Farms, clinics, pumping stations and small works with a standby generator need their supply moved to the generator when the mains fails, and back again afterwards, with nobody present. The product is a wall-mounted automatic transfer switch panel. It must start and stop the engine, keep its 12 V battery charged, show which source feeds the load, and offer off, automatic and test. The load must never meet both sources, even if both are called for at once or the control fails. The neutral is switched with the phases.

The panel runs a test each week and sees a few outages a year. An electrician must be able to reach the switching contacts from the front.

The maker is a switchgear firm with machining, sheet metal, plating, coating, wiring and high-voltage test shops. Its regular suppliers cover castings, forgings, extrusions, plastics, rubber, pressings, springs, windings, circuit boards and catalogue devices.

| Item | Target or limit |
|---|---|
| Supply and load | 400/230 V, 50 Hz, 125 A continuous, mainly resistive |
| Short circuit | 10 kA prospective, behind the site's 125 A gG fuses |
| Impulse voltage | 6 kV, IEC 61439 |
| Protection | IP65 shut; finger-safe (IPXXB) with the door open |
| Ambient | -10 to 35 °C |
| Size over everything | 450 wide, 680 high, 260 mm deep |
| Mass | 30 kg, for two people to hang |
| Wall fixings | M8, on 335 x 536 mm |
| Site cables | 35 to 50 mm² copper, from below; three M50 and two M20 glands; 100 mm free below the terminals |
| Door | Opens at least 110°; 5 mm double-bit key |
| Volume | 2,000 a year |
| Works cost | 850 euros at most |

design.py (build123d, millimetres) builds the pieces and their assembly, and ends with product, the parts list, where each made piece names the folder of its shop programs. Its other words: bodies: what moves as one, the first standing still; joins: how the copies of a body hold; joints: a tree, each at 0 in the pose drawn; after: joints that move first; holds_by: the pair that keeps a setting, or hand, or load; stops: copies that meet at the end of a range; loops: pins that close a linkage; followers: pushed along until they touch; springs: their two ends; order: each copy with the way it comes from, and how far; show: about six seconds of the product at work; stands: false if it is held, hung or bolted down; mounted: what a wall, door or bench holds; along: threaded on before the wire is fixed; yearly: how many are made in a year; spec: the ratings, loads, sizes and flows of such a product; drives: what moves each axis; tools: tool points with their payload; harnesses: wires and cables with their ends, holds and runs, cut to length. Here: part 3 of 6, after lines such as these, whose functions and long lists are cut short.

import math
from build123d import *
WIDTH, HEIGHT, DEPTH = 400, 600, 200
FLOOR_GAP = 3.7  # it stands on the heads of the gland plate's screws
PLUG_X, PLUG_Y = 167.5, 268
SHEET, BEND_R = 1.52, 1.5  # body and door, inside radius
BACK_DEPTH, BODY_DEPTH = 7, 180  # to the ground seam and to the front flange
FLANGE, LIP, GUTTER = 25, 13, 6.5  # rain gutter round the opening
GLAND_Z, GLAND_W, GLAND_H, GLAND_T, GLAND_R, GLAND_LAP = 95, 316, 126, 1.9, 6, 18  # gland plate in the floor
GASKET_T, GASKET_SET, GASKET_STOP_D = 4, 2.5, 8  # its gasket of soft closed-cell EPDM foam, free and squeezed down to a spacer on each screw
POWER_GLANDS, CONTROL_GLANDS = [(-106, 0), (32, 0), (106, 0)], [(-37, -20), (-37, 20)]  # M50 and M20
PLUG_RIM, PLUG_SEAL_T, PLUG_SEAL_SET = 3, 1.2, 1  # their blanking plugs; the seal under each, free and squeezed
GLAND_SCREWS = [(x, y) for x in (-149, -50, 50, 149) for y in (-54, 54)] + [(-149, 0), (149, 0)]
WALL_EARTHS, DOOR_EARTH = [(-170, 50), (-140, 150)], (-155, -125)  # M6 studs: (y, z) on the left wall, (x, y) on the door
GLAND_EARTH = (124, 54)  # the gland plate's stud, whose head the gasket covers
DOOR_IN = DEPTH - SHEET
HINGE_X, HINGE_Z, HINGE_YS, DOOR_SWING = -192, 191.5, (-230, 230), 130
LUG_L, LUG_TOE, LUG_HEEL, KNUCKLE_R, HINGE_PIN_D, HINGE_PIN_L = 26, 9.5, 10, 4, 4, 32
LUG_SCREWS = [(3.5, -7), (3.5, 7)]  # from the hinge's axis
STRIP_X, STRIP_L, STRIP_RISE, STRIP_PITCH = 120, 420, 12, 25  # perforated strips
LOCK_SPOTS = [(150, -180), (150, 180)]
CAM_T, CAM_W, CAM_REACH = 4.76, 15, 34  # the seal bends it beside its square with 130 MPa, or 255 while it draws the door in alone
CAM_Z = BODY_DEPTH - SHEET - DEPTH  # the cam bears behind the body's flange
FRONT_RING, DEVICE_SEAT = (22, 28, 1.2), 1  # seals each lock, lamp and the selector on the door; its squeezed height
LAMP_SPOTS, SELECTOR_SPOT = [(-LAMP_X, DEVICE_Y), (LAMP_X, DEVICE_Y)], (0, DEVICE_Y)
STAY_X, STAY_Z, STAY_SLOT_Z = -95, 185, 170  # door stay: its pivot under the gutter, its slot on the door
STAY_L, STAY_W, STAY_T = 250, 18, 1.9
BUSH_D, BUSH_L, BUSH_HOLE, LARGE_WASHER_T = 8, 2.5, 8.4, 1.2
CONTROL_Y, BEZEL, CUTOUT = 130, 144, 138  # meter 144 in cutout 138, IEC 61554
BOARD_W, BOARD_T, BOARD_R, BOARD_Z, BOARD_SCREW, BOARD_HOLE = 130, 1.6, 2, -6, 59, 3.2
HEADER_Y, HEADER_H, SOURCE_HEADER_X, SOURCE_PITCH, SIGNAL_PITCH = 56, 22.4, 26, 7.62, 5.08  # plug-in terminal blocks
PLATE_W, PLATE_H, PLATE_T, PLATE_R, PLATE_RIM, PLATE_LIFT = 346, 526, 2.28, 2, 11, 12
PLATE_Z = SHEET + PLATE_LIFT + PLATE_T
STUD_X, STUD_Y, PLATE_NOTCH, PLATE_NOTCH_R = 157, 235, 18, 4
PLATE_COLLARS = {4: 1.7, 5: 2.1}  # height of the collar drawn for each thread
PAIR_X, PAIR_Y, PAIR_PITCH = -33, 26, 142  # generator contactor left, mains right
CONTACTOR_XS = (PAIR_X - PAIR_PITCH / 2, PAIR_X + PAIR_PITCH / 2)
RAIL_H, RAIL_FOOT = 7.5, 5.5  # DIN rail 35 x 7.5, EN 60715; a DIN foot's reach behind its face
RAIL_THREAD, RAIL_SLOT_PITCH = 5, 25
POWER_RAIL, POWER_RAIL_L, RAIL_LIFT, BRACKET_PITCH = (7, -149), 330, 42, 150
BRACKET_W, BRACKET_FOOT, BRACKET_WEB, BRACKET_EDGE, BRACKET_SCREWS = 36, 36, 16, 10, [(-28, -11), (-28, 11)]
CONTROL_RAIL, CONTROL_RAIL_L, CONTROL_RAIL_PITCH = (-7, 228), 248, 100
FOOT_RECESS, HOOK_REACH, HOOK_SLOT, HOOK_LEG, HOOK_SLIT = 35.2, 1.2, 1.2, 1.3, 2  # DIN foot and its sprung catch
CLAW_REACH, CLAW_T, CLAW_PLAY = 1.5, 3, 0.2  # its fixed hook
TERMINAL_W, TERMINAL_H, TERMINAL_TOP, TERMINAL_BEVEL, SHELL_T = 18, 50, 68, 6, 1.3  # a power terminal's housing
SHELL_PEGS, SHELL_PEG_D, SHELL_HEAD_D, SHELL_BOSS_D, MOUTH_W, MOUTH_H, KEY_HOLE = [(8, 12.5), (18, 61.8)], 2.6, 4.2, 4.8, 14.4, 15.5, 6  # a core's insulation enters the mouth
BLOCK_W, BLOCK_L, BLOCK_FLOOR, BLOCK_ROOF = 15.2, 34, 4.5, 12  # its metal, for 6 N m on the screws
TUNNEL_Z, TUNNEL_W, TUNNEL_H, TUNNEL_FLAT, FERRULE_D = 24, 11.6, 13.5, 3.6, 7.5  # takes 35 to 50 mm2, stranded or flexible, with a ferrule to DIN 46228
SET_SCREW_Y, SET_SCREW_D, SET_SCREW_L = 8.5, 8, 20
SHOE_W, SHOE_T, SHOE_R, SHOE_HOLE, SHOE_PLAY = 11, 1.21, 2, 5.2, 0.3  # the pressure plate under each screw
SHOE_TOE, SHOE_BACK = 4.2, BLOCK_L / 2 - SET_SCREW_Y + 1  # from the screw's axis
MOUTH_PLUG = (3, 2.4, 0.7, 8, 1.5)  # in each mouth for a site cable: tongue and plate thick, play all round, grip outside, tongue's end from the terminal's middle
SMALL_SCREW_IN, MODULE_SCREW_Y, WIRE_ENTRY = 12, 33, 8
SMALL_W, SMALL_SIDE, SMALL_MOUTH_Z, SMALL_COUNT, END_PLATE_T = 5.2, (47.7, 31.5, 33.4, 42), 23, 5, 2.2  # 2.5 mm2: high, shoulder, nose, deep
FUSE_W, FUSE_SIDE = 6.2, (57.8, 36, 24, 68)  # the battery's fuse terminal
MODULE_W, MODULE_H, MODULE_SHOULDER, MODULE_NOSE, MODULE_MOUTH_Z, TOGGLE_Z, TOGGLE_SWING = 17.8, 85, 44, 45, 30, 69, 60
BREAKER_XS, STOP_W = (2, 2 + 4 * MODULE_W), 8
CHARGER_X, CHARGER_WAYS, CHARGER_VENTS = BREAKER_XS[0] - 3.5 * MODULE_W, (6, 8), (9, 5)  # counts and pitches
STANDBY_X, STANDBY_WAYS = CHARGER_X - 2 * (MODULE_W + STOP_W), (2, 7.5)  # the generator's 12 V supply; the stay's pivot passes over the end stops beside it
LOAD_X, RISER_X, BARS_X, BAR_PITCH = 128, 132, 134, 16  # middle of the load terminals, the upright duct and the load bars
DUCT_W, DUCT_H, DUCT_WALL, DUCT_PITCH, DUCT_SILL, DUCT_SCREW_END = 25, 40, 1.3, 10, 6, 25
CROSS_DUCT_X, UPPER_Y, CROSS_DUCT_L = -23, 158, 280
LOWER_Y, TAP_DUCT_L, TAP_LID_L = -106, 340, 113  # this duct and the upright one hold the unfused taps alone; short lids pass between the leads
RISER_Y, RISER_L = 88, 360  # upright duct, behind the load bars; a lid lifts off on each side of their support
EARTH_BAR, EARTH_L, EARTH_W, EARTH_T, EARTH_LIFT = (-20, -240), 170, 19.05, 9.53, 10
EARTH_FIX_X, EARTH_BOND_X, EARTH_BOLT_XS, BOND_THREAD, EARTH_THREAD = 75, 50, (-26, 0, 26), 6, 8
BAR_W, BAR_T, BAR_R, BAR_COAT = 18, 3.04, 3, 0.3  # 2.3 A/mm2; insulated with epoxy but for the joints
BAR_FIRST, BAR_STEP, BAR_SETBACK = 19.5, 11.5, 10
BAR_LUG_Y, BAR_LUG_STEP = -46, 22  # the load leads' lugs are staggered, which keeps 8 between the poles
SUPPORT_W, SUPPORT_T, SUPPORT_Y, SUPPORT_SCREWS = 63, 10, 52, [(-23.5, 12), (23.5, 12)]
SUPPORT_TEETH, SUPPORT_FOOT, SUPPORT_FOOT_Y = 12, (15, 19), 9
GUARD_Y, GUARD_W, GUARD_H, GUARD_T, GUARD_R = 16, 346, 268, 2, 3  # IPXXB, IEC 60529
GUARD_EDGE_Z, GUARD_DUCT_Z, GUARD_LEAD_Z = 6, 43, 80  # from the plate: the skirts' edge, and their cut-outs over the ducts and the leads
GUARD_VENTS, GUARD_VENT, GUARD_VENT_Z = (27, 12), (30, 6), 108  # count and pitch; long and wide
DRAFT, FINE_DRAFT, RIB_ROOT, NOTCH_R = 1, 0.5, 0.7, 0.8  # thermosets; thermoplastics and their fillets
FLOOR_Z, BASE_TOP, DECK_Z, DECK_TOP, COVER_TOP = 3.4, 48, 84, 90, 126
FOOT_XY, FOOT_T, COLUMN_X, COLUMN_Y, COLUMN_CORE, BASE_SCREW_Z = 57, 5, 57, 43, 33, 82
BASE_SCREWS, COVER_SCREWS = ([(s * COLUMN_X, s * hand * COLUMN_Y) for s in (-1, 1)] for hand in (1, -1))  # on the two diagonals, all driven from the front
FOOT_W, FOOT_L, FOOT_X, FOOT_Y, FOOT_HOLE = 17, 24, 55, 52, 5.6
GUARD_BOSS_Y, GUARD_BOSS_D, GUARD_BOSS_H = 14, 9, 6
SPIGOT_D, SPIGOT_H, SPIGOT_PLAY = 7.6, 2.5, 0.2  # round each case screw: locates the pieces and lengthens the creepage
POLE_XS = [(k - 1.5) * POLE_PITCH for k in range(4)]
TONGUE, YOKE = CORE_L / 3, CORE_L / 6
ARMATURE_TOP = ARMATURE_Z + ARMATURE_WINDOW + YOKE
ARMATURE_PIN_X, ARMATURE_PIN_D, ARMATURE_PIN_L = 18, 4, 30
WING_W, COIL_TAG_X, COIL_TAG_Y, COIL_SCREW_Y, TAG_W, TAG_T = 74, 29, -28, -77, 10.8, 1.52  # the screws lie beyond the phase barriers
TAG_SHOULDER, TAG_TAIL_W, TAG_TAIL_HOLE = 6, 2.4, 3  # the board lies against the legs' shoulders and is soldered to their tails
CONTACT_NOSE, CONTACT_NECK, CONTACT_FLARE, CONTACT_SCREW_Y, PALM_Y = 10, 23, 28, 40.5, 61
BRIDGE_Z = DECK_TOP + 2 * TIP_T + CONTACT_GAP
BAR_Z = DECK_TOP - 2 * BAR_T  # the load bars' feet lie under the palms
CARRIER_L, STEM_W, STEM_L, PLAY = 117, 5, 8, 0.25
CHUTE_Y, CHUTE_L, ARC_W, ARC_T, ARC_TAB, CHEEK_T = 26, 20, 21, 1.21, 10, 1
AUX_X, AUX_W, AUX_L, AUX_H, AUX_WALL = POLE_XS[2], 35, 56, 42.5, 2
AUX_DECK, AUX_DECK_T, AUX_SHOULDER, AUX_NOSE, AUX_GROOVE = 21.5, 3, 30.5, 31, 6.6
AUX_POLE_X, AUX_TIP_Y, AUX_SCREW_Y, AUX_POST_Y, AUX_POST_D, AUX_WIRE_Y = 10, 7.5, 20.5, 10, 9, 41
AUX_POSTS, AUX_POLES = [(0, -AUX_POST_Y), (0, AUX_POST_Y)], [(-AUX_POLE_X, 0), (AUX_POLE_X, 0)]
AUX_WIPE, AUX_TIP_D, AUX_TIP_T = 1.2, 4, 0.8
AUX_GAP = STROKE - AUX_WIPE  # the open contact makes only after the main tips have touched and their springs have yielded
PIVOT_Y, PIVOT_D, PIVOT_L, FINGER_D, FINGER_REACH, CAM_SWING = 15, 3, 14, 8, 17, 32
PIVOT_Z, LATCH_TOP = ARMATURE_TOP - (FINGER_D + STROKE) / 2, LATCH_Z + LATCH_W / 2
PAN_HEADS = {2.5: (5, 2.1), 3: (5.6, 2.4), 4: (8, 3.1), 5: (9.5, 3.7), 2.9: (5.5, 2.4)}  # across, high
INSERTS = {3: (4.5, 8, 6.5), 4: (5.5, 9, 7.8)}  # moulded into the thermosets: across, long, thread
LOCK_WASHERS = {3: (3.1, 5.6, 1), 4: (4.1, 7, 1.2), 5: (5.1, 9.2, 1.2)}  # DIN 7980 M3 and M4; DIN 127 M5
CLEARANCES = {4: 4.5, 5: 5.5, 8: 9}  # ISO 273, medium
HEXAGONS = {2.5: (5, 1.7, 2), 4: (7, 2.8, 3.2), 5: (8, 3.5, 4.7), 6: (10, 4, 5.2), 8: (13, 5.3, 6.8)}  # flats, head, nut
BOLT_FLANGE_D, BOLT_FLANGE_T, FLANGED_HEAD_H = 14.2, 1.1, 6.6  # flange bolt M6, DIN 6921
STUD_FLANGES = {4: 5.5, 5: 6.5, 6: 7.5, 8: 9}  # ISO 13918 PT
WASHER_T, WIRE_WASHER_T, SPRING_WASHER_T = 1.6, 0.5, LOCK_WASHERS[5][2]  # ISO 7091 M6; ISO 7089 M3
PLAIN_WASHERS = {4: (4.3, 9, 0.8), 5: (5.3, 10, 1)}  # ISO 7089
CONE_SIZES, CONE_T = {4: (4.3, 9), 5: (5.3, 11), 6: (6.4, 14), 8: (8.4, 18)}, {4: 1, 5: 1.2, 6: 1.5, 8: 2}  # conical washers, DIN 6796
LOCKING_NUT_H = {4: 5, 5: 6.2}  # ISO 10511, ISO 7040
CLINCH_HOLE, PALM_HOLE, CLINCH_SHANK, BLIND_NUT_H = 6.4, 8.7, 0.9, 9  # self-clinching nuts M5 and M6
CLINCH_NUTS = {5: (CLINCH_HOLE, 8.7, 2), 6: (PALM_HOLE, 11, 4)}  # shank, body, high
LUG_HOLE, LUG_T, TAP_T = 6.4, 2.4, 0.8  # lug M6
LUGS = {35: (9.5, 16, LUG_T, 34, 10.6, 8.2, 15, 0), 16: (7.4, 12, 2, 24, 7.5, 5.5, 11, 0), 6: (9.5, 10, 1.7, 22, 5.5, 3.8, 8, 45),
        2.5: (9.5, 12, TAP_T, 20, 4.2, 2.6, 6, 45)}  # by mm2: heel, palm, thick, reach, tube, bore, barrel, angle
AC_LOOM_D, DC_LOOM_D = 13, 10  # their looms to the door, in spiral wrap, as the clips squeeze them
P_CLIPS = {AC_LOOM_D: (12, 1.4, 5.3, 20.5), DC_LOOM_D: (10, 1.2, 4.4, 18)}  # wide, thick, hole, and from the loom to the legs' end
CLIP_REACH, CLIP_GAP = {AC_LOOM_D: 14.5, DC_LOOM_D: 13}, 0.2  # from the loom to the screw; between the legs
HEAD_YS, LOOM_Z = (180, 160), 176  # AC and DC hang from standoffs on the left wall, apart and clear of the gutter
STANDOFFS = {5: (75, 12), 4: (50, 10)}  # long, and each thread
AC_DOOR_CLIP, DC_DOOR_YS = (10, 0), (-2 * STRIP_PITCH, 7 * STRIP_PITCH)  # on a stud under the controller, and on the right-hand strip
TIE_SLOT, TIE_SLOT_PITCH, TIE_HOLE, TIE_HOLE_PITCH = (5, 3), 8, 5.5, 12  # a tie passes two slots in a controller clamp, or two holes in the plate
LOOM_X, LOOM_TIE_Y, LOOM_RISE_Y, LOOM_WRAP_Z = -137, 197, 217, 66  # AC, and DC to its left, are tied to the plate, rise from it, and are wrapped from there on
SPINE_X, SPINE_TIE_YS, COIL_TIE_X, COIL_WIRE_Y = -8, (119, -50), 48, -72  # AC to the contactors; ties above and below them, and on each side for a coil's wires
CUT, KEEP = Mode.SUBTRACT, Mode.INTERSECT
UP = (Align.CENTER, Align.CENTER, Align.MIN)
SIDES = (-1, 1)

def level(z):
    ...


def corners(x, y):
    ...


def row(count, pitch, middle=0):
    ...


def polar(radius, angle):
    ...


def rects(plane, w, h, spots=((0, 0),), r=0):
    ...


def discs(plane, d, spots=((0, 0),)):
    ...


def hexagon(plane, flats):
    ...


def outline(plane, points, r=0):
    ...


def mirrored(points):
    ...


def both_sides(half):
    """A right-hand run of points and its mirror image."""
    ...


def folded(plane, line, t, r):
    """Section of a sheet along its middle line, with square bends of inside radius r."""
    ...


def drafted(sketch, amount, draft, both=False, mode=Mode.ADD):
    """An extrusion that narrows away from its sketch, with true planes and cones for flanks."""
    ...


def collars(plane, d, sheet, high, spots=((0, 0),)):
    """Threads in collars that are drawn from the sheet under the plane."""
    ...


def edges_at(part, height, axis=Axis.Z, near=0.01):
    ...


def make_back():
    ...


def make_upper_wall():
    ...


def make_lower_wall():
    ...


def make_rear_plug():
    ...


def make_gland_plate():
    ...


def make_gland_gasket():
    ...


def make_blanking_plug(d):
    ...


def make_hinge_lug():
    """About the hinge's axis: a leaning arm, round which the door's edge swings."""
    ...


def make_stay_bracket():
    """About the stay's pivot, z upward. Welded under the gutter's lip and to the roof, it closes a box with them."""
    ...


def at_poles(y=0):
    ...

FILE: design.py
# ================================================================ plate, bars and guard
def make_mounting_plate():
    """The front face lies on z = 0."""
    x, m = (PLATE_W - PLATE_T) / 2, PLATE_T / 2
    with BuildPart() as plate:
        extrude(folded(Plane.XZ, [(-x, -PLATE_RIM), (-x, -m), (x, -m), (x, -PLATE_RIM)], PLATE_T, PLATE_R), PLATE_H / 2, both=True)
        extrude(rects(Plane.XY, 2 * PLATE_NOTCH, 2 * PLATE_NOTCH, corners(PLATE_W / 2, PLATE_H / 2), r=PLATE_NOTCH_R), -PLATE_RIM, mode=CUT)  # way to the wall bolts
        extrude(rects(Plane.XY, PLATE_NOTCH, 2 * PLATE_NOTCH, [(STAY_X, PLATE_H / 2)], r=PLATE_NOTCH_R), -PLATE_T, mode=CUT)  # passes the stay's pivot
        with Locations(*corners(STUD_X, STUD_Y)):
            Hole(CLEARANCES[8] / 2)
        with Locations(*TIE_HOLES):
            Hole(TIE_HOLE / 2)
        for d, places in PLATE_THREADS.items():
            collars(-level(-PLATE_T), d, PLATE_T, PLATE_COLLARS[d], [(p.position.X, -p.position.Y) for p in places])
    return plate.part


def make_rail_bracket():
    m = PLATE_T / 2
    with BuildPart() as bracket:
        line = [(-BRACKET_FOOT, m), (-BRACKET_WEB, m), (-BRACKET_WEB, RAIL_LIFT - m), (BRACKET_EDGE, RAIL_LIFT - m)]
        extrude(folded(Plane.XZ, line, PLATE_T, PLATE_R), BRACKET_W / 2, both=True)
        collars(-level(RAIL_LIFT - PLATE_T), RAIL_THREAD, PLATE_T, PLATE_COLLARS[RAIL_THREAD])
        with Locations(*BRACKET_SCREWS):
            Hole(CLEARANCES[5] / 2)
    return bracket.part


def make_earth_bar():
    with BuildPart() as bar:
        Box(EARTH_L, EARTH_W, EARTH_T, align=UP)
        for d, xs in ((CLEARANCES[5], (-EARTH_FIX_X, EARTH_FIX_X)), (BOND_THREAD, (-EARTH_BOND_X, EARTH_BOND_X)), (EARTH_THREAD, EARTH_BOLT_XS)):
            with Locations(*[(x, 0) for x in xs]):
                Hole(d / 2)
    return bar.part


def load_bar_path(pole):
    """From the bolt on the generator contactor: y of the cross run, x of the drop, y of the lug's bolt."""
    return (BAR_FIRST + pole * BAR_STEP, row(4, BAR_PITCH, BARS_X)[pole] - CONTACTOR_XS[0] - POLE_XS[pole],
            BAR_LUG_Y + pole * BAR_LUG_STEP - PAIR_Y - PALM_Y)

def make_load_bar(pole):
    """Lies under like palms of both contactors, so that either head lifts off it, passes behind the other bars' feet and drops to its load lead."""
    cross, drop, lug = load_bar_path(pole)
    with BuildPart() as bar:
        for x in (0, PAIR_PITCH):
            foot = [(-BAR_W / 2, BAR_T / 2), (cross, BAR_T / 2), (cross, -BAR_SETBACK)]
            extrude(folded(Plane.YZ.offset(x), foot, BAR_T, BAR_R), BAR_W / 2, both=True)
        extrude(folded(level(-BAR_SETBACK), [(-BAR_W / 2, cross), (drop, cross), (drop, lug - BAR_W / 2)], BAR_T, BAR_R), -BAR_W)
        extrude(discs(Plane.YZ.offset(drop), PALM_HOLE, [(lug, -BAR_SETBACK - BAR_W / 2)]), BAR_T, both=True, mode=CUT)
        with Locations((0, 0), (PAIR_PITCH, 0)):
            Hole(PALM_HOLE / 2)
    return bar.part


def make_bar_support():
    seat = BAR_Z - BAR_SETBACK - BAR_W - BAR_COAT
    with BuildPart() as comb:
        drafted(rects(Plane.XY, SUPPORT_W, SUPPORT_T, r=2), seat + SUPPORT_TEETH, DRAFT)
        drafted(rects(Plane.XY, *SUPPORT_FOOT, [(x, SUPPORT_FOOT_Y) for x, _ in SUPPORT_SCREWS], r=2), FOOT_T, DRAFT)
        drafted(rects(Plane.XY, DUCT_W + 6, 2 * SUPPORT_T, [(RISER_X - BARS_X, 0)]), DUCT_H + 4, DRAFT, mode=CUT)  # astride the duct
        drafted(rects(level(seat + SUPPORT_TEETH), BAR_T + 2 * BAR_COAT + 0.6, 2 * SUPPORT_T, [(x, 0) for x in row(4, BAR_PITCH)]), -SUPPORT_TEETH, DRAFT, mode=CUT)
        drafted(discs(level(FOOT_T), FOOT_HOLE, SUPPORT_SCREWS), -FOOT_T, DRAFT, mode=CUT)
    return comb.part


def make_touch_guard():
    """z from the plate. The ducts close the low cut-outs of its skirts, and the terminals stand before those of the leads."""
    m, fold = GUARD_T / 2, GUARD_T + GUARD_R
    left = fold - GUARD_W / 2
    lower, upper = (Plane.XZ.offset(-s * (GUARD_H / 2 - m)) for s in SIDES)
    with BuildPart() as guard:
        for plane, across, along in ((Plane.XZ, GUARD_W / 2 - m, GUARD_H / 2), (Plane.YZ, GUARD_H / 2 - m, GUARD_W / 2)):
            line = [(-across, GUARD_EDGE_Z), (-across, GUARD_Z + m), (across, GUARD_Z + m), (across, GUARD_EDGE_Z)]
            extrude(folded(plane, line, GUARD_T, GUARD_R), along - fold - 1, both=True)
        for skirt, right in ((lower, GUARD_W / 2 - fold), (upper, RISER_X + DUCT_W / 2 + 3)):
            with BuildSketch(skirt):
                with Locations(((left + right) / 2, 0)):
                    RectangleRounded(right - left, 2 * GUARD_DUCT_Z, 1)
                with Locations(*[(x, GUARD_VENT_Z) for x in row(*GUARD_VENTS)]):
                    SlotOverall(*GUARD_VENT, rotation=90)
            extrude(amount=GUARD_T, both=True, mode=CUT)
        for x, wide in TERMINAL_BLOCKS:
            extrude(rects(lower, wide, 2 * GUARD_LEAD_Z, [(x, 0)], r=GUARD_R), GUARD_T, both=True, mode=CUT)
        with BuildSketch(level(GUARD_Z)):
            with Locations(*[(x, PAIR_Y - GUARD_Y) for x in CONTACTOR_XS]):
                RectangleRounded(2 * AUX_X + AUX_W + 3, 2 * AUX_WIRE_Y + 8, 2)
                with Locations(*corners(COLUMN_X, GUARD_BOSS_Y)):
                    Circle(2.1)
        extrude(amount=GUARD_T, mode=CUT)
    return guard.part


# ================================================================ rails, devices and ducts
def make_rail(length):
    with BuildPart() as rail:
        hat = [(13.5, 0), (13.5, RAIL_H - 1), (17.5, RAIL_H - 1), (17.5, RAIL_H), (12.5, RAIL_H), (12.5, 1)]
        extrude(outline(Plane.YZ, both_sides(hat)), length / 2, both=True)
        with BuildSketch():
            with GridLocations(RAIL_SLOT_PITCH, 1, length // RAIL_SLOT_PITCH, 1):
                SlotOverall(15, 5.3)
        extrude(amount=1, mode=CUT)
    return rail.part


def rail_case(w, h, shoulder, nose, depth):
    """A case with a DIN foot."""
    with BuildPart() as case:
        side = [(17.6, RAIL_FOOT), (17.6, 4.3), (16, 4.3), (16, 0), (h / 2, 0), (h / 2, RAIL_FOOT + shoulder),
                (nose / 2, RAIL_FOOT + shoulder), (nose / 2, RAIL_FOOT + depth)]
        extrude(outline(Plane.YZ, both_sides(side)), w / 2, both=True)
    return case.part


def make_power_terminal():
    """An extruded tunnel, whose V centres the conductor under each screw."""
    high, side = BLOCK_FLOOR + TUNNEL_H + BLOCK_ROOF, TUNNEL_W / 2
    with BuildPart() as block:
        extrude(rects(Plane.XZ, BLOCK_W, high, [(0, high / 2 - BLOCK_FLOOR)], r=1), BLOCK_L / 2, both=True)
        tunnel = [(TUNNEL_FLAT / 2, 0), (side, side - TUNNEL_FLAT / 2), (side, TUNNEL_H)]
        extrude(outline(Plane.XZ, both_sides(tunnel), r=0.6), BLOCK_L / 2, both=True, mode=CUT)
        extrude(discs(level(TUNNEL_H), SET_SCREW_D, [(0, s * SET_SCREW_Y) for s in SIDES]), BLOCK_ROOF, mode=CUT)
    return block.part


def make_pressure_plate():
    """About the screw's tip. Its sole keeps the screw from turning on the strands; its arm lies over the screw, which lifts it out of the conductor's way."""
    m, arm = SHOE_T / 2, SET_SCREW_L + SHOE_PLAY
    with BuildPart() as plate:
        line = [(-SHOE_TOE, -m), (SHOE_BACK + m, -m), (SHOE_BACK + m, arm + m), (-SHOE_TOE, arm + m)]
        extrude(folded(Plane.YZ, line, SHOE_T, SHOE_R), SHOE_W / 2, both=True)
        extrude(discs(level(arm), SHOE_HOLE), SHOE_T, mode=CUT)  # passes the key
    return plate.part


def make_mouth_plug():
    """About the tunnel's floor. Its tongue lies in a site cable's place and hooks behind the pressure plate, which only the key lifts."""
    thick, face, play, grip, tip = MOUTH_PLUG
    end, hook, stop = TERMINAL_H / 2, SET_SCREW_Y - SHOE_TOE - SHOE_PLAY, BLOCK_L / 2 + 0.2
    with BuildPart() as plug:
        drafted(rects(Plane.YZ, end + grip - tip, FERRULE_D, [(-(end + grip + tip) / 2, FERRULE_D / 2)]), thick / 2, FINE_DRAFT, both=True)
        drafted(rects(Plane.YZ, face, MOUTH_H - 2 * play, [(face / 2 - end, TUNNEL_H - MOUTH_H / 2)]), MOUTH_W / 2 - play, FINE_DRAFT, both=True)
        drafted(rects(Plane.YZ, 2, 3, [(1 - hook, FERRULE_D - 0.5)]), thick / 2, FINE_DRAFT, both=True)  # the hook, low enough to pass under the screw
        drafted(rects(Plane.YZ, end - 1 - stop, 3, [(-(end - 1 + stop) / 2, 0.5)]), thick / 2, FINE_DRAFT, both=True)  # a heel against the metal's end
    return plug.part


def terminal_body(hand, thick):
    """The DIN foot's fixed hook, on the side given, bears the cable's pull; its catch springs on a leg, and has a lead-in."""
    recess, hook, end, sill = FOOT_RECESS / 2, RAIL_FOOT - HOOK_SLOT, TERMINAL_H / 2, TUNNEL_Z - BLOCK_FLOOR - SHELL_T
    wall, tip, ledge = recess + CLAW_PLAY, recess - CLAW_REACH, TUNNEL_Z + TUNNEL_H - MOUTH_H - SHELL_T
    claw = [(wall, RAIL_FOOT), (wall, hook), (tip, hook), (tip, hook - CLAW_T), (wall + CLAW_T, hook - CLAW_T), (recess + HOOK_LEG, ledge)]
    slit = [(recess - HOOK_SLIT, RAIL_FOOT), (recess - HOOK_SLIT, sill), (recess, sill)]
    leg = [(recess, hook), (recess - HOOK_REACH, hook), (recess - HOOK_REACH, hook - 1), (recess + 0.3, 0.5), (recess + HOOK_LEG, 0.5), (recess + HOOK_LEG, ledge)]
    case = [(end, ledge), (end, TERMINAL_TOP - TERMINAL_BEVEL), (end - TERMINAL_BEVEL, TERMINAL_TOP)]
    with BuildPart() as body:
        extrude(outline(Plane.YZ, [(hand * y, z) for y, z in claw + case + mirrored(slit + leg + case)], r=0.45), thick)
        draft(body.faces().filter_by(Axis.X, reverse=True), Plane.YZ, FINE_DRAFT)
    return body.part


def terminal_half(hand, post_d, post_l):
    """The shell's posts are pegs, which pass through the lid's."""
    floor, lintel, roof = TUNNEL_Z - BLOCK_FLOOR - 0.05, TUNNEL_Z + TUNNEL_H, TUNNEL_Z + TUNNEL_H + BLOCK_ROOF + 0.15
    ceiling, deep, sole = TERMINAL_TOP - SHELL_T, TERMINAL_W / 2 - SHELL_T, FOOT_RECESS / 2 - HOOK_SLIT - SHELL_T
    end, inner, bevel = BLOCK_L / 2 + PLAY, TERMINAL_H / 2 - SHELL_T, TERMINAL_BEVEL - 0.6 * SHELL_T
    near, far = row(2, SET_SCREW_D + 1, SET_SCREW_Y)
    seat = [(end, floor), (end, roof), (far, roof), (far, ceiling), (near, ceiling), (near, roof)]  # for the metal and its screws
    chamber = [(end + SHELL_T, lintel + SHELL_T), (inner, lintel + SHELL_T), (inner, ceiling - bevel), (inner - bevel, ceiling),
               (far + SHELL_T, ceiling), (far + SHELL_T, roof + SHELL_T), (end + SHELL_T, roof + SHELL_T)]  # lengthens the creepage through the joint
    between = [(near - SHELL_T, roof + SHELL_T), (near - SHELL_T, ceiling)]
    heel, toe = hand * FOOT_RECESS / 2, -hand * sole
    foot = [(toe, RAIL_FOOT + SHELL_T), (heel, RAIL_FOOT + SHELL_T), (heel, floor - SHELL_T), (toe, floor - SHELL_T)]
    with BuildPart() as shell:
        add(terminal_body(hand, TERMINAL_W / 2))
        for pocket in (both_sides(seat), both_sides(between), foot, chamber, mirrored(chamber)):
            drafted(outline(Plane.YZ, pocket, r=0.7), deep, FINE_DRAFT, mode=CUT)
        drafted(discs(Plane.YZ.offset(deep), post_d, both_sides(SHELL_PEGS)), -deep - post_l, FINE_DRAFT)
        fillet(edges_at(shell, deep, Axis.X), 0.5)
        back, arm = SET_SCREW_Y + SHOE_BACK + SHOE_T + SHOE_PLAY, lintel + SET_SCREW_L + SHOE_T + SHOE_PLAY
        travel = [(SET_SCREW_Y, TUNNEL_Z), (back, TUNNEL_Z), (back, arm), (SET_SCREW_Y, arm)]  # of a pressure plate
        for pocket in (travel, mirrored(travel)):
            drafted(outline(Plane.YZ, pocket), TUNNEL_W / 2, FINE_DRAFT, mode=CUT)
        with BuildPart(mode=CUT) as mouths:
            drafted(rects(Plane.YZ, TERMINAL_H + 2, MOUTH_H, [(0, lintel - MOUTH_H / 2)]), MOUTH_W / 2, FINE_DRAFT)
            fillet(edges_at(mouths, MOUTH_W / 2, Axis.X).filter_by(Axis.Y), 2)
        extrude(discs(level(ceiling), KEY_HOLE, [(0, s * SET_SCREW_Y) for s in SIDES]), SHELL_T, both=True, mode=CUT)  # the key passes, the screw and a finger don't
    return shell.part


def make_terminal_shell():
    with BuildPart() as shell:
        add(terminal_half(1, SHELL_PEG_D, TERMINAL_W / 2))
        drafted(discs(Plane.YZ.offset(-TERMINAL_W / 2), SHELL_HEAD_D, both_sides(SHELL_PEGS)), SHELL_T, 30)  # heat staked, flush with the lid
    return shell.part


def make_terminal_lid():
    with BuildPart() as lid:
        add(terminal_half(-1, SHELL_BOSS_D, 0))
        drafted(discs(Plane.YZ, SHELL_PEG_D + 0.1, both_sides(SHELL_PEGS)), TERMINAL_W / 2, FINE_DRAFT, mode=CUT)
        drafted(discs(Plane.YZ.offset(TERMINAL_W / 2), SHELL_HEAD_D, both_sides(SHELL_PEGS)), -SHELL_T, 30, mode=CUT)
    return lid.part


def make_small_terminal(w, side):
    high, _, _, deep = side
    with BuildPart() as terminal:
        add(rail_case(w, *side))
        extrude(rects(level(SMALL_MOUTH_Z), 3.2, 2 * WIRE_ENTRY, [(0, s * high / 2) for s in SIDES]), 3, both=True, mode=CUT)
        extrude(discs(level(SMALL_MOUTH_Z + 12), 3.8, [(0, s * (high / 2 - SMALL_SCREW_IN)) for s in SIDES]), deep, mode=CUT)
    return terminal.part


def make_end_plate():
    return rail_case(END_PLATE_T, *SMALL_SIDE)


def make_end_stop():
    with BuildPart() as stop:
        add(rail_case(STOP_W, 46, 18, 26, 30))
        extrude(discs(level(RAIL_FOOT + 30), 5), -8, mode=CUT)
    return stop.part


def make_breaker():
    poles, swing = row(4, MODULE_W), TOGGLE_SWING / 2
    root = polar(2, -swing)
    sweep = both_sides([(p.X, TOGGLE_Z + p.Y) for p in (root, root + polar(14, 90 - swing))])
    with BuildPart() as breaker:
        add(rail_case(4 * MODULE_W, MODULE_H, MODULE_SHOULDER, MODULE_NOSE, 68))
        extrude(rects(level(MODULE_MOUTH_Z), 9, 2 * WIRE_ENTRY, [(x, s * MODULE_H / 2) for x in poles for s in SIDES]), 4, both=True, mode=CUT)
        extrude(discs(level(RAIL_FOOT + MODULE_SHOULDER), 7, [(x, s * MODULE_SCREW_Y) for x in poles for s in SIDES]), -8, mode=CUT)
        for x in poles:
            extrude(discs(Plane.YZ.offset(x), 10.2, [(0, TOGGLE_Z)]), 4.1, both=True, mode=CUT)
            extrude(outline(Plane.YZ.offset(x), sweep), 4.1, both=True, mode=CUT)
    return breaker.part


def make_breaker_toggle():
    poles = row(4, MODULE_W)
    with BuildPart() as toggle:
        extrude(rects(level(12), 4 * MODULE_W - 6, 5, r=1), 5)
        extrude(rects(Plane.XY, 8, 4, [(x, 0) for x in poles]), 12)
        for x in poles:
            extrude(discs(Plane.YZ.offset(x), 10), 4, both=True)
    return toggle.part


def make_charger():
    with BuildPart() as charger:
        add(rail_case(3 * MODULE_W, MODULE_H, MODULE_SHOULDER, MODULE_NOSE, 55))
        extrude(rects(level(MODULE_MOUTH_Z), 5, 2 * WIRE_ENTRY, [(x, -MODULE_H / 2) for x in row(*CHARGER_WAYS)]), 3, both=True, mode=CUT)
        extrude(discs(level(RAIL_FOOT + MODULE_SHOULDER), 4.5, [(x, -MODULE_SCREW_Y) for x in row(*CHARGER_WAYS)]), -8, mode=CUT)
        extrude(rects(level(RAIL_FOOT + MODULE_SHOULDER), 1.5, 14, [(x, MODULE_SCREW_Y) for x in row(*CHARGER_VENTS)]), -2, mode=CUT)
    return charger.part


def make_standby_supply():
    """230 V in below, 12 V out above."""
    with BuildPart() as supply:
        add(rail_case(MODULE_W, MODULE_H, MODULE_SHOULDER, MODULE_NOSE, 55))
        for s in SIDES:
            extrude(rects(level(MODULE_MOUTH_Z), 5, 2 * WIRE_ENTRY, [(x, s * MODULE_H / 2) for x in row(*STANDBY_WAYS)]), 3, both=True, mode=CUT)
            extrude(discs(level(RAIL_FOOT + MODULE_SHOULDER), 4.5, [(x, s * MODULE_SCREW_Y) for x in row(*STANDBY_WAYS)]), -8, mode=CUT)
    return supply.part


def make_duct(length, gaps=()):
    with BuildPart() as duct:
        side = [(DUCT_W / 2, 0), (DUCT_W / 2, DUCT_H - 4), (DUCT_W / 2 - 0.5, DUCT_H - 4), (DUCT_W / 2 - 0.5, DUCT_H - 2), (DUCT_W / 2, DUCT_H - 2),
                (DUCT_W / 2, DUCT_H), (DUCT_W / 2 - DUCT_WALL, DUCT_H), (DUCT_W / 2 - DUCT_WALL, DUCT_WALL)]
        extrude(outline(Plane.YZ, both_sides(side)), length / 2, both=True)
        extrude(rects(level(DUCT_SILL), DUCT_PITCH / 2, DUCT_W + 2, [(x, 0) for x in row(length // DUCT_PITCH - 1, DUCT_PITCH)]), DUCT_H, mode=CUT)
        for x, side, fingers in gaps:  # broken out where a bundle leaves it
            extrude(rects(level(DUCT_SILL), fingers * DUCT_PITCH, 6, [(x, side * DUCT_W / 2)]), DUCT_H, mode=CUT)
        with Locations(*[(x, 0) for x in duct_screws(length)]):
            Hole(CLEARANCES[4] / 2)
    return duct.part


def duct_screws(length):
    return row(3, length / 2 - DUCT_SCREW_END)


def make_duct_lid(length):
    y = DUCT_W / 2
    with BuildPart() as lid:
        side = [(y, 0), (y, -2), (y - 0.5, -2), (y, -4), (y + DUCT_WALL, -4), (y + DUCT_WALL, DUCT_WALL)]
        extrude(outline(Plane.YZ, both_sides(side)), length / 2, both=True)
    return lid.part


# ================================================================ standard parts
def make_pan_screw(d, length):
    across, high = PAN_HEADS[d]
    with BuildPart() as screw:
        extrude(discs(Plane.XY, across), high)
        fillet(screw.edges().group_by(Axis.Z)[-1], high / 2)
        extrude(discs(Plane.XY, d), -length)
        chamfer(screw.edges().group_by(Axis.Z)[0], d / 8)
        with BuildSketch(level(high)):
            Rectangle(0.9 * d, d / 5)
            Rectangle(d / 5, 0.9 * d)
        extrude(amount=-high / 2, mode=CUT)
    return screw.part


def make_cap_screw(d, length):
    with BuildPart() as screw:
        extrude(discs(Plane.XY, 1.5 * d + 1), d)
        extrude(discs(Plane.XY, d), -length)
        chamfer(screw.edges().group_by(Axis.Z)[0], d / 8)
        extrude(hexagon(level(d), d - 1), -0.55 * d, mode=CUT)
    return screw.part


def make_button_screw(d, length):
    with BuildPart() as screw:
        extrude(discs(Plane.XY, 1.9 * d), 0.55 * d)
        fillet(screw.edges().group_by(Axis.Z)[-1], 0.45 * d)
        extrude(discs(Plane.XY, d), -length)
        chamfer(screw.edges().group_by(Axis.Z)[0], d / 8)
        extrude(hexagon(level(0.55 * d), 0.625 * d), -0.35 * d, mode=CUT)
    return screw.part


def make_set_screw(d, length):
    with BuildPart() as screw:
        extrude(discs(Plane.XY, d), -length)
        chamfer(screw.edges().group_by(Axis.Z)[0], 0.6)
        extrude(hexagon(Plane.XY, d / 2), -d, mode=CUT)
    return screw.part


def make_bolt(d, length):
    flats, high, _ = HEXAGONS[d]
    with BuildPart() as bolt:
        extrude(hexagon(Plane.XY, flats), high)
        extrude(discs(Plane.XY, d), -length)
        chamfer(bolt.edges().group_by(Axis.Z)[0], 0.6)
    return bolt.part


def make_flange_bolt(length):
    """Its flange spans the wide hole in a fixed contact's palm."""
    with BuildPart() as bolt:
        add(make_bolt(6, length))
        extrude(hexagon(Plane.XY, HEXAGONS[6][0]), FLANGED_HEAD_H)
        extrude(discs(Plane.XY, BOLT_FLANGE_D), BOLT_FLANGE_T)
        drafted(discs(level(BOLT_FLANGE_T), BOLT_FLANGE_D), 0.6, 65)
    return bolt.part


def make_nut(d, flats=None, high=None):
    with BuildPart() as nut:
        extrude(hexagon(Plane.XY, flats or HEXAGONS[d][0]), high or HEXAGONS[d][2])
        Hole(d / 2)
    return nut.part


def make_locking_nut(d):
    with BuildPart() as nut:
        add(make_nut(d))
        drafted(discs(level(HEXAGONS[d][2]), HEXAGONS[d][0] - 0.5), LOCKING_NUT_H[d] - HEXAGONS[d][2], 18)  # holds the nylon ring
        Hole(d / 2)
    return nut.part


def make_clinch_nut(d):
    shank, body, high = CLINCH_NUTS[d]
    with BuildPart() as nut:
        extrude(discs(Plane.XY, body), high)
        extrude(discs(Plane.XY, shank), -CLINCH_SHANK)
        Hole(d / 2)
    return nut.part


def make_blind_nut():
    with BuildPart() as nut:
        add(make_clinch_nut(5))
        extrude(discs(Plane.XY, CLINCH_HOLE + 0.09), -CLINCH_SHANK)  # knurl
        extrude(discs(Plane.XY, 6.8), BLIND_NUT_H)
        fillet(edges_at(nut, BLIND_NUT_H), 1)
        extrude(discs(level(BLIND_NUT_H - 1), 5), -BLIND_NUT_H, mode=CUT)
    return nut.part


def make_washer(bore, outside, thick):
    with BuildPart() as washer:
        Cylinder(outside / 2, thick, align=UP)
        Hole(bore / 2)
    return washer.part


def make_conical_washer(d):
    """As tightened: flat."""
    return make_washer(*CONE_SIZES[d], CONE_T[d])


def make_spring_washer(d):
    bore, outside, thick = LOCK_WASHERS[d]
    with BuildPart() as washer:
        add(make_washer(bore, outside, thick))
        extrude(rects(Plane.XY, outside, 0.3, [(outside / 2, 0)]), thick, mode=CUT)
    return washer.part


def insert_body(d):
    """Its waist holds it in the moulding; the knurl on its two bands is left out"""
    across, long, _ = INSERTS[d]
    with BuildPart() as body:
        extrude(discs(Plane.XY, across), -long)
        revolve(rects(Plane.XZ, 0.6, long / 4, [(across / 2, -long / 2)]), Axis.Z, mode=CUT)
    return body.part


def make_insert(d):
    with BuildPart() as insert:
        add(insert_body(d))
        extrude(discs(Plane.XY, d), -INSERTS[d][2], mode=CUT)
    return insert.part


def make_standoff(d):
    long, threaded = STANDOFFS[d]
    with BuildPart() as standoff:
        extrude(hexagon(Plane.XY, HEXAGONS[d][0]), long)
        extrude(discs(level(long), d), threaded)
        chamfer(standoff.edges().group_by(Axis.Z)[-1], d / 8)
        extrude(discs(Plane.XY, d), threaded, mode=CUT)
    return standoff.part


def make_pin(d, length):
    with BuildPart() as pin:
        Cylinder(d / 2, length, align=UP)
        chamfer(pin.edges().filter_by(GeomType.CIRCLE), d / 10)
    return pin.part


def make_grooved_pin(d, length):
    """As driven in: three grooves swell its middle third."""
    third = level(length / 3)
    with BuildPart() as pin:
        add(make_pin(d, length))
        extrude(discs(third, d + 0.08), length / 3)
        extrude(discs(third, d / 5, [polar(d / 2, angle) for angle in (60, 180, 300)]), length / 3, mode=CUT)
    return pin.part


def make_clinch_stud(d, length):
    """Its flush head, sunk in the sheet, is left out"""
    with BuildPart() as stud:
        Cylinder(d / 2, length, align=UP)
        chamfer(stud.edges().group_by(Axis.Z)[-1], 0.6)
    return stud.part


def make_weld_stud(d, length):
    with BuildPart() as stud:
        Cylinder(STUD_FLANGES[d] / 2, 1, align=UP)
        Cylinder(d / 2, length, align=UP)
        chamfer(stud.edges().group_by(Axis.Z)[-1], 0.6)
    return stud.part


def make_o_ring(bore, cord):
    with BuildPart() as ring:
        Torus((bore + cord) / 2, cord / 2)
    return ring.part


def lug_mouth(section):
    """The end of the barrel, z along the wire."""
    heel, _, _, reach, tube, _, _, angle = LUGS[section]
    return Plane(Pos(heel, 0) * Rot(0, -angle, 0) * Pos(reach - heel, 0, tube / 2) * Plane.YZ.location)


def make_lug(section):
    """As crimped, with the strands in its barrel. The palm lies on z = 0 and the wire leaves along +x."""
    heel, palm, thick, _, tube, bore, barrel, _ = LUGS[section]
    mouth = lug_mouth(section)
    with BuildPart() as lug:
        with BuildSketch():
            Circle(palm / 2)
            Rectangle(heel, palm, align=(Align.MIN, Align.CENTER))
        extrude(amount=thick)
        Hole(LUG_HOLE / 2)
        loft([rects(Plane.YZ.offset(heel), palm, thick, [(0, thick / 2)], r=thick / 5), rects(mouth.offset(-barrel), 0.9 * tube, 0.9 * tube, r=0.4 * tube)])
        extrude(discs(mouth, tube), -barrel)
        extrude(discs(mouth, bore), -1, mode=CUT)
    return lug.part


# ================================================================ places
def spread(place, spots, z=0):
    return [place * Pos(x, y, z) for x, y in spots]


def within(outer, inner):
    return [a * b for a in outer for b in inner]


FLIP, HALF_TURN, ALONG_Y = Rot(180, 0, 0), Rot(0, 0, 180), Rot(-90, 0, 0)
PANEL = Plane(origin=(0, 0, FLOOR_GAP + HEIGHT / 2), x_dir=(-1, 0, 0), z_dir=(0, 1, 0)).location  # upright, its back toward -y
UNDERSIDE = Plane(origin=(0, -HEIGHT / 2, GLAND_Z), x_dir=(1, 0, 0), z_dir=(0, 1, 0))
GLAND_PLATE = UNDERSIDE.location * Pos(0, 0, SHEET + GASKET_SET)
PLATE, DOOR_FACE = Pos(0, 0, PLATE_Z), Pos(0, 0, DEPTH)
HINGES = [Pos(HINGE_X, y, HINGE_Z) for y in HINGE_YS]
HINGE_FIXINGS = [p * FLIP for hinge in HINGES for p in spread(hinge, LUG_SCREWS, BODY_DEPTH - SHEET - HINGE_Z)]
LOCKS, LAMPS, SELECTOR = spread(DOOR_FACE, LOCK_SPOTS), spread(DOOR_FACE, LAMP_SPOTS, DEVICE_SEAT), DOOR_FACE * Pos(*SELECTOR_SPOT, DEVICE_SEAT)
CONTROLLER = DOOR_FACE * Pos(0, CONTROL_Y)
BOARD_REAR = CONTROLLER * Pos(0, 0, BOARD_Z - BOARD_T)
SOURCE_HEADERS = [BOARD_REAR * Pos(s * SOURCE_HEADER_X, -HEADER_Y) * FLIP for s in SIDES]
SIGNAL_HEADER = BOARD_REAR * Pos(0, HEADER_Y) * HALF_TURN * FLIP
STAY_Y = HEIGHT / 2 - FLANGE - STAY_T - WASHER_T
STAY_PIVOT = Pos(STAY_X, STAY_Y, STAY_Z) * ALONG_Y
STAY_ARM = STAY_PIVOT * Pos(0, 0, -BUSH_L) * Rot(0, 0, math.degrees(math.asin((STAY_Z - STAY_SLOT_Z) / STAY_L)))
STAY_PINS = [STAY_PIVOT, STAY_ARM * Pos(STAY_L, 0)]
EARTH_STUDS = [*(Plane(origin=(SHEET - WIDTH / 2, y, z), x_dir=(0, -1, 0), z_dir=(1, 0, 0)).location for y, z in WALL_EARTHS),
               Plane(origin=(*DOOR_EARTH, DOOR_IN), x_dir=(0, -1, 0), z_dir=(0, 0, -1)).location]
EARTH_SECTIONS = (16, 6, 6)
EARTH_TOP = PLATE * Pos(*EARTH_BAR, EARTH_LIFT + EARTH_T)
EARTH_FIXINGS = spread(EARTH_TOP, [(-EARTH_FIX_X, 0), (EARTH_FIX_X, 0)])
BOND_LUGS = [EARTH_STUDS[0] * Pos(0, 0, 1), EARTH_TOP * Pos(-EARTH_BOND_X, 0) * Rot(0, 0, 150),
             EARTH_TOP * Pos(EARTH_BOND_X, 0) * Rot(0, 0, -45), GLAND_PLATE * Pos(*GLAND_EARTH, GLAND_T) * HALF_TURN]
STRAP_LUGS = [stud * Pos(0, 0, 1) for stud in EARTH_STUDS[1:]]
AC_STUD, DC_STUD = (Plane(origin=(SHEET - WIDTH / 2, y, LOOM_Z - CLIP_REACH[d]), x_dir=(0, 0, -1), z_dir=(1, 0, 0)).location for y, d in zip(HEAD_YS, P_CLIPS))
AC_STUDS = [AC_STUD, Pos(*AC_DOOR_CLIP, DOOR_IN) * HALF_TURN * FLIP * Pos(CLIP_REACH[AC_LOOM_D], 0)]
AC_CLIPS = [stud * Pos(0, 0, WASHER_T + lift) for stud, lift in zip(AC_STUDS, (STANDOFFS[5][0], 0))]  # a clip's place is at its screw
DC_CLIPS = [DC_STUD * Pos(0, 0, 1 + STANDOFFS[4][0]), *(Pos(STRIP_X, y, DOOR_IN - STRIP_RISE) * FLIP for y in DC_DOOR_YS)]
AC_TIES = spread(PLATE, [(LOOM_X, LOOM_TIE_Y), (SPINE_X, SPINE_TIE_YS[0])])
DC_TIES = spread(PLATE, [(LOOM_X - TIE_HOLE_PITCH, LOOM_TIE_Y), *((PAIR_X, y) for y in SPINE_TIE_YS)])
COIL_TIES = [PLATE * Pos(PAIR_X + s * COIL_TIE_X, COIL_WIRE_Y) * Rot(0, 0, 90) for s in SIDES]
TIE_HOLES = sorted({(round(p.position.X), round(p.position.Y)) for p in within(AC_TIES + DC_TIES + COIL_TIES, [Pos(x, 0) for x in row(2, TIE_HOLE_PITCH)])})

CONTACTORS = spread(PLATE, [(x, PAIR_Y) for x in CONTACTOR_XS])
POLES = within(CONTACTORS, [Pos(x, 0) for x in POLE_XS])
BASE_INSERTS = spread(Pos(), BASE_SCREWS, BASE_TOP - SPIGOT_H - SPIGOT_PLAY)
HOUSING_INSERTS = spread(Pos(), COVER_SCREWS, DECK_TOP - SPIGOT_H - SPIGOT_PLAY) + spread(Pos(), at_poles(CONTACT_SCREW_Y), DECK_TOP - BAR_T)
COVER_INSERTS = spread(Pos(), corners(COLUMN_X, GUARD_BOSS_Y), COVER_TOP + GUARD_BOSS_H) + spread(Pos(AUX_X, 0), AUX_POSTS, COVER_TOP + AUX_DECK - AUX_DECK_T)
IRONS = spread(Pos(), at_poles(), BRIDGE_Z)
BASE_FIXINGS, COVER_FIXINGS = (within(CONTACTORS, spread(Pos(), spots, z)) for spots, z in ((BASE_SCREWS, BASE_SCREW_Z), (COVER_SCREWS, COVER_TOP)))
BREAKS = within(POLES, [HALF_TURN, Pos()])  # source side below, load side above
CHUTES = within(BREAKS, [Pos(0, CHUTE_Y, DECK_TOP)])
SOURCE_PALMS, LOAD_PALMS = within(POLES, [Pos(0, -PALM_Y, DECK_TOP) * Rot(0, 0, -90)]), within(POLES, [Pos(0, PALM_Y, DECK_TOP) * Rot(0, 0, 90)])
TAP_LUGS = within(SOURCE_PALMS, [Pos(0, 0, LUG_T)])
TAP_TOPS = within(TAP_LUGS, [Pos(0, 0, TAP_T)])
BOLT_SEATS = TAP_TOPS + LOAD_PALMS
BARS = within(POLES[:4], [Pos(0, PALM_Y, BAR_Z)])
LOAD_LUGS = [bar * Plane(origin=(drop + BAR_T / 2, lug, -BAR_SETBACK - BAR_W / 2), x_dir=(0, -1, 0), z_dir=(1, 0, 0)).location
             for bar, (_, drop, lug) in zip(BARS, map(load_bar_path, range(4)))]
BAR_NUTS = [seat * FLIP for bar, lug in zip(BARS, LOAD_LUGS) for seat in (bar, bar * Pos(PAIR_PITCH, 0), lug * Pos(0, 0, -BAR_T))]
POWER_LUGS = SOURCE_PALMS + LOAD_LUGS

ARMATURE_PINS = within(CONTACTORS, [Pos(s * ARMATURE_PIN_X, -ARMATURE_PIN_L / 2, ARMATURE_TOP - YOKE / 2) for s in SIDES])
COIL_TAGS = within(CONTACTORS, [Pos(s * COIL_TAG_X, 0, BASE_TOP) for s in SIDES])
COIL_BOARDS = within(CONTACTORS, [Pos(0, COIL_TAG_Y, BASE_TOP - TAG_SHOULDER) * FLIP])  # their parts face the base's floor
AUXILIARIES = within(CONTACTORS, [Pos(AUX_X, 0, COVER_TOP)])
AUX_FIXINGS = within(AUXILIARIES, spread(Pos(), AUX_POSTS, AUX_DECK + AUX_WALL))
AUX_TERMINALS = within(AUXILIARIES, [Pos(*pole, AUX_DECK) * turn for pole in AUX_POLES for turn in (HALF_TURN, Pos())])
AUX_FACES = [Pos(-AUX_POLE_X, 0, AUX_DECK - TAG_T) * Rot(0, 180, 0), Pos(AUX_POLE_X, 0, AUX_DECK)]  # z toward the blade
BLADES = within(AUXILIARIES, [face * Pos(0, 0, 2 * AUX_TIP_T + gap) for face, gap in zip(AUX_FACES, (0, AUX_GAP))])
AUX_TIPS = [Pos(0, s * AUX_TIP_Y) for s in SIDES]
INTERLOCK = PLATE * Pos(PAIR_X, PAIR_Y)
INTERLOCK_SIDES = [INTERLOCK * HALF_TURN, INTERLOCK]
PIVOTS = within(INTERLOCK_SIDES, [Pos(0, PIVOT_Y, PIVOT_Z)])
GUARD_Z = COVER_TOP + GUARD_BOSS_H
GUARD_FIXINGS = within(CONTACTORS, spread(Pos(), corners(COLUMN_X, GUARD_BOSS_Y), GUARD_Z + GUARD_T))

BRACKETS = [PLATE * Pos(*POWER_RAIL) * Pos(x, 0) * (HALF_TURN if x < 0 else Pos()) for x in row(3, BRACKET_PITCH)]
POWER_ROW = PLATE * Pos(0, POWER_RAIL[1], RAIL_LIFT + RAIL_H - RAIL_FOOT)
CONTROL_ROW = PLATE * Pos(0, CONTROL_RAIL[1], RAIL_H - RAIL_FOOT)
TERMINAL_GROUPS = [row(4, TERMINAL_W, x) for x in (*CONTACTOR_XS, LOAD_X)]  # generator, mains, load: L1, L2, L3, N
POWER_TERMINALS = spread(POWER_ROW, [(x, 0) for group in TERMINAL_GROUPS for x in group])
PHASE_TERMINALS, NEUTRAL_TERMINALS = (spread(POWER_ROW, [(x, 0) for group in TERMINAL_GROUPS for x in group[poles]]) for poles in (slice(3), slice(3, 4)))
SCREW_TIPS = within(POWER_TERMINALS, [turn * Pos(0, SET_SCREW_Y, TUNNEL_Z + FERRULE_D + SHOE_T)  # tight on the plugs below and on the leads above
                                      for turn in (HALF_TURN, Pos())])
SMALL_ROW = FUSE_W + SMALL_COUNT * SMALL_W + END_PLATE_T
SMALL_XS = [PAIR_X - (SMALL_ROW - FUSE_W) / 2, *row(SMALL_COUNT, SMALL_W, PAIR_X + (FUSE_W - END_PLATE_T) / 2)]  # battery + (fused) and -, start contact, two spare
TERMINAL_BLOCKS = [*((x, 4 * TERMINAL_W) for x in (*CONTACTOR_XS, LOAD_X)), (PAIR_X, SMALL_ROW)]  # middle and width
STOP_XS = sorted(x + s * (w + STOP_W) / 2 for x, w in TERMINAL_BLOCKS for s in SIDES)
CONTROL_STOP_XS = [*row(2, MODULE_W + STOP_W, STANDBY_X), CHARGER_X - (3 * MODULE_W + STOP_W) / 2, BREAKER_XS[1] + (4 * MODULE_W + STOP_W) / 2]
END_STOPS = spread(POWER_ROW, [(x, 0) for x in STOP_XS]) + spread(CONTROL_ROW, [(x, 0) for x in CONTROL_STOP_XS])
BREAKERS = spread(CONTROL_ROW, [(x, 0) for x in BREAKER_XS])
TAP_DUCT, CROSS_DUCT, RISER = PLATE * Pos(0, LOWER_Y), PLATE * Pos(CROSS_DUCT_X, UPPER_Y), PLATE * Pos(RISER_X, RISER_Y) * Rot(0, 0, 90)
SUPPORT = PLATE * Pos(BARS_X, SUPPORT_Y)
RISER_LID_LS = [RISER_L / 2 + s * (RISER_Y - SUPPORT_Y) - SUPPORT_T / 2 - 1 for s in SIDES]
FOOT_SCREWS = [p for c in CONTACTORS for p in spread(c, corners(FOOT_XY, FOOT_XY), FOOT_T)] + spread(SUPPORT, SUPPORT_SCREWS, FOOT_T)
BRACKET_FIXINGS = [p for b in BRACKETS for p in spread(b, BRACKET_SCREWS, PLATE_T)]
CONTROL_RAIL_FIXINGS = spread(PLATE * Pos(*CONTROL_RAIL), [(x, 0) for x in row(3, CONTROL_RAIL_PITCH)], 1)
DUCT_FIXINGS = [duct * Pos(x, 0, DUCT_WALL) for duct, length in ((TAP_DUCT, TAP_DUCT_L), (CROSS_DUCT, CROSS_DUCT_L), (RISER, RISER_L)) for x in duct_screws(length)]
PLATE_THREADS = {5: FOOT_SCREWS + BRACKET_FIXINGS + CONTROL_RAIL_FIXINGS + EARTH_FIXINGS, 4: DUCT_FIXINGS}


def fit(piece, places, shift=Pos()):
    """Copies of a piece in the upright panel."""
    return [PANEL * place * shift * piece for place in places]


if __name__ == "__main__":
    studs = spread(Pos(), corners(STUD_X, STUD_Y))
    ac_legs, dc_legs = (within(clips, [Pos(0, 0, 2 * P_CLIPS[d][1] + CLIP_GAP)]) for clips, d in ((AC_CLIPS, AC_LOOM_D), (DC_CLIPS, DC_LOOM_D)))
    on_plain = {d: Pos(0, 0, thick) for d, (_, _, thick) in PLAIN_WASHERS.items()}
    earth_seats = [stud * Pos(0, 0, 1 + LUGS[section][2]) for stud, section in zip(EARTH_STUDS, EARTH_SECTIONS)]
    *bond_seats, gland_seat = within(BOND_LUGS[1:], [Pos(0, 0, LUGS[16][2])])
    cam_seats, slide_seat = within(LOCKS, [Pos(0, 0, CAM_Z - CAM_T - LARGE_WASHER_T) * FLIP]), STAY_PINS[1] * Pos(0, 0, -BUSH_L - LARGE_WASHER_T) * FLIP
    rail_fixings, on_washer = within(BRACKETS, [Pos(0, 0, RAIL_LIFT + 1)]) + CONTROL_RAIL_FIXINGS, {d: Pos(0, 0, t) for d, t in CONE_T.items()}
    assembly = Compound(children=[
        PANEL * make_back(),  # Back-1
        PANEL * make_upper_wall(),  # Upper wall-1
        PANEL * make_lower_wall(),  # Lower wall-1
        *fit(make_rear_plug(), spread(FLIP, corners(PLUG_X, PLUG_Y))),  # Rear plug
        *fit(make_weld_stud(8, 25), studs, Pos(0, 0, SHEET)),  # Plate stud
        *fit(make_weld_stud(6, 16), EARTH_STUDS),  # Earth stud
        PANEL * UNDERSIDE.location * Pos(0, 0, SHEET + (GASKET_SET - GASKET_T) / 2) * make_gland_gasket(),  # Gland gasket-1
        *fit(make_washer(5.3, GASKET_STOP_D, GASKET_SET), spread(UNDERSIDE.location, GLAND_SCREWS, SHEET)),  # Gasket stop
        PANEL * GLAND_PLATE * make_gland_plate(),  # Gland plate-1
        *fit(make_blind_nut(), spread(GLAND_PLATE, GLAND_SCREWS, GLAND_T)),  # Clinch nut
        PANEL * GLAND_PLATE * Pos(*GLAND_EARTH) * make_clinch_stud(BOND_THREAD, 12),  # Gland plate stud-1
        *fit(make_pan_screw(5, 12), spread(UNDERSIDE.location, GLAND_SCREWS), FLIP),  # Gland plate screw
        *fit(make_washer(50, 50 + 2 * PLUG_RIM, PLUG_SEAL_T), spread(GLAND_PLATE, POWER_GLANDS, -PLUG_SEAL_T)),  # Large plug seal
        *fit(make_blanking_plug(50), spread(GLAND_PLATE, POWER_GLANDS, -PLUG_SEAL_SET)),  # Large blanking plug
        *fit(make_nut(50, 60, 7), spread(GLAND_PLATE, POWER_GLANDS, GLAND_T), Rot(0, 0, 30)),  # Large locknut
        *fit(make_washer(20, 20 + 2 * PLUG_RIM, PLUG_SEAL_T), spread(GLAND_PLATE, CONTROL_GLANDS, -PLUG_SEAL_T)),  # Small plug seal
        *fit(make_blanking_plug(20), spread(GLAND_PLATE, CONTROL_GLANDS, -PLUG_SEAL_SET)),  # Small blanking plug
        *fit(make_nut(20, 26, 6), spread(GLAND_PLATE, CONTROL_GLANDS, GLAND_T)),  # Small locknut
        *fit(make_hinge_lug(), HINGES),  # Hinge lug
        *fit(make_washer(4.5, 7, 1), HINGE_FIXINGS),  # Hinge screw seal
        *fit(make_cap_screw(4, 8), HINGE_FIXINGS, Pos(0, 0, 1)),  # Hinge screw
        *fit(make_grooved_pin(HINGE_PIN_D, HINGE_PIN_L), HINGES, Pos(0, -HINGE_PIN_L / 2) * ALONG_Y),  # Hinge pin
        PANEL * STAY_PIVOT * Pos(0, 0, WASHER_T) * HALF_TURN * make_stay_bracket(),  # Stay bracket-1
        PANEL * STAY_PIVOT * Pos(0, 0, WASHER_T) * FLIP * make_weld_stud(5, 16),  # Stay stud-1
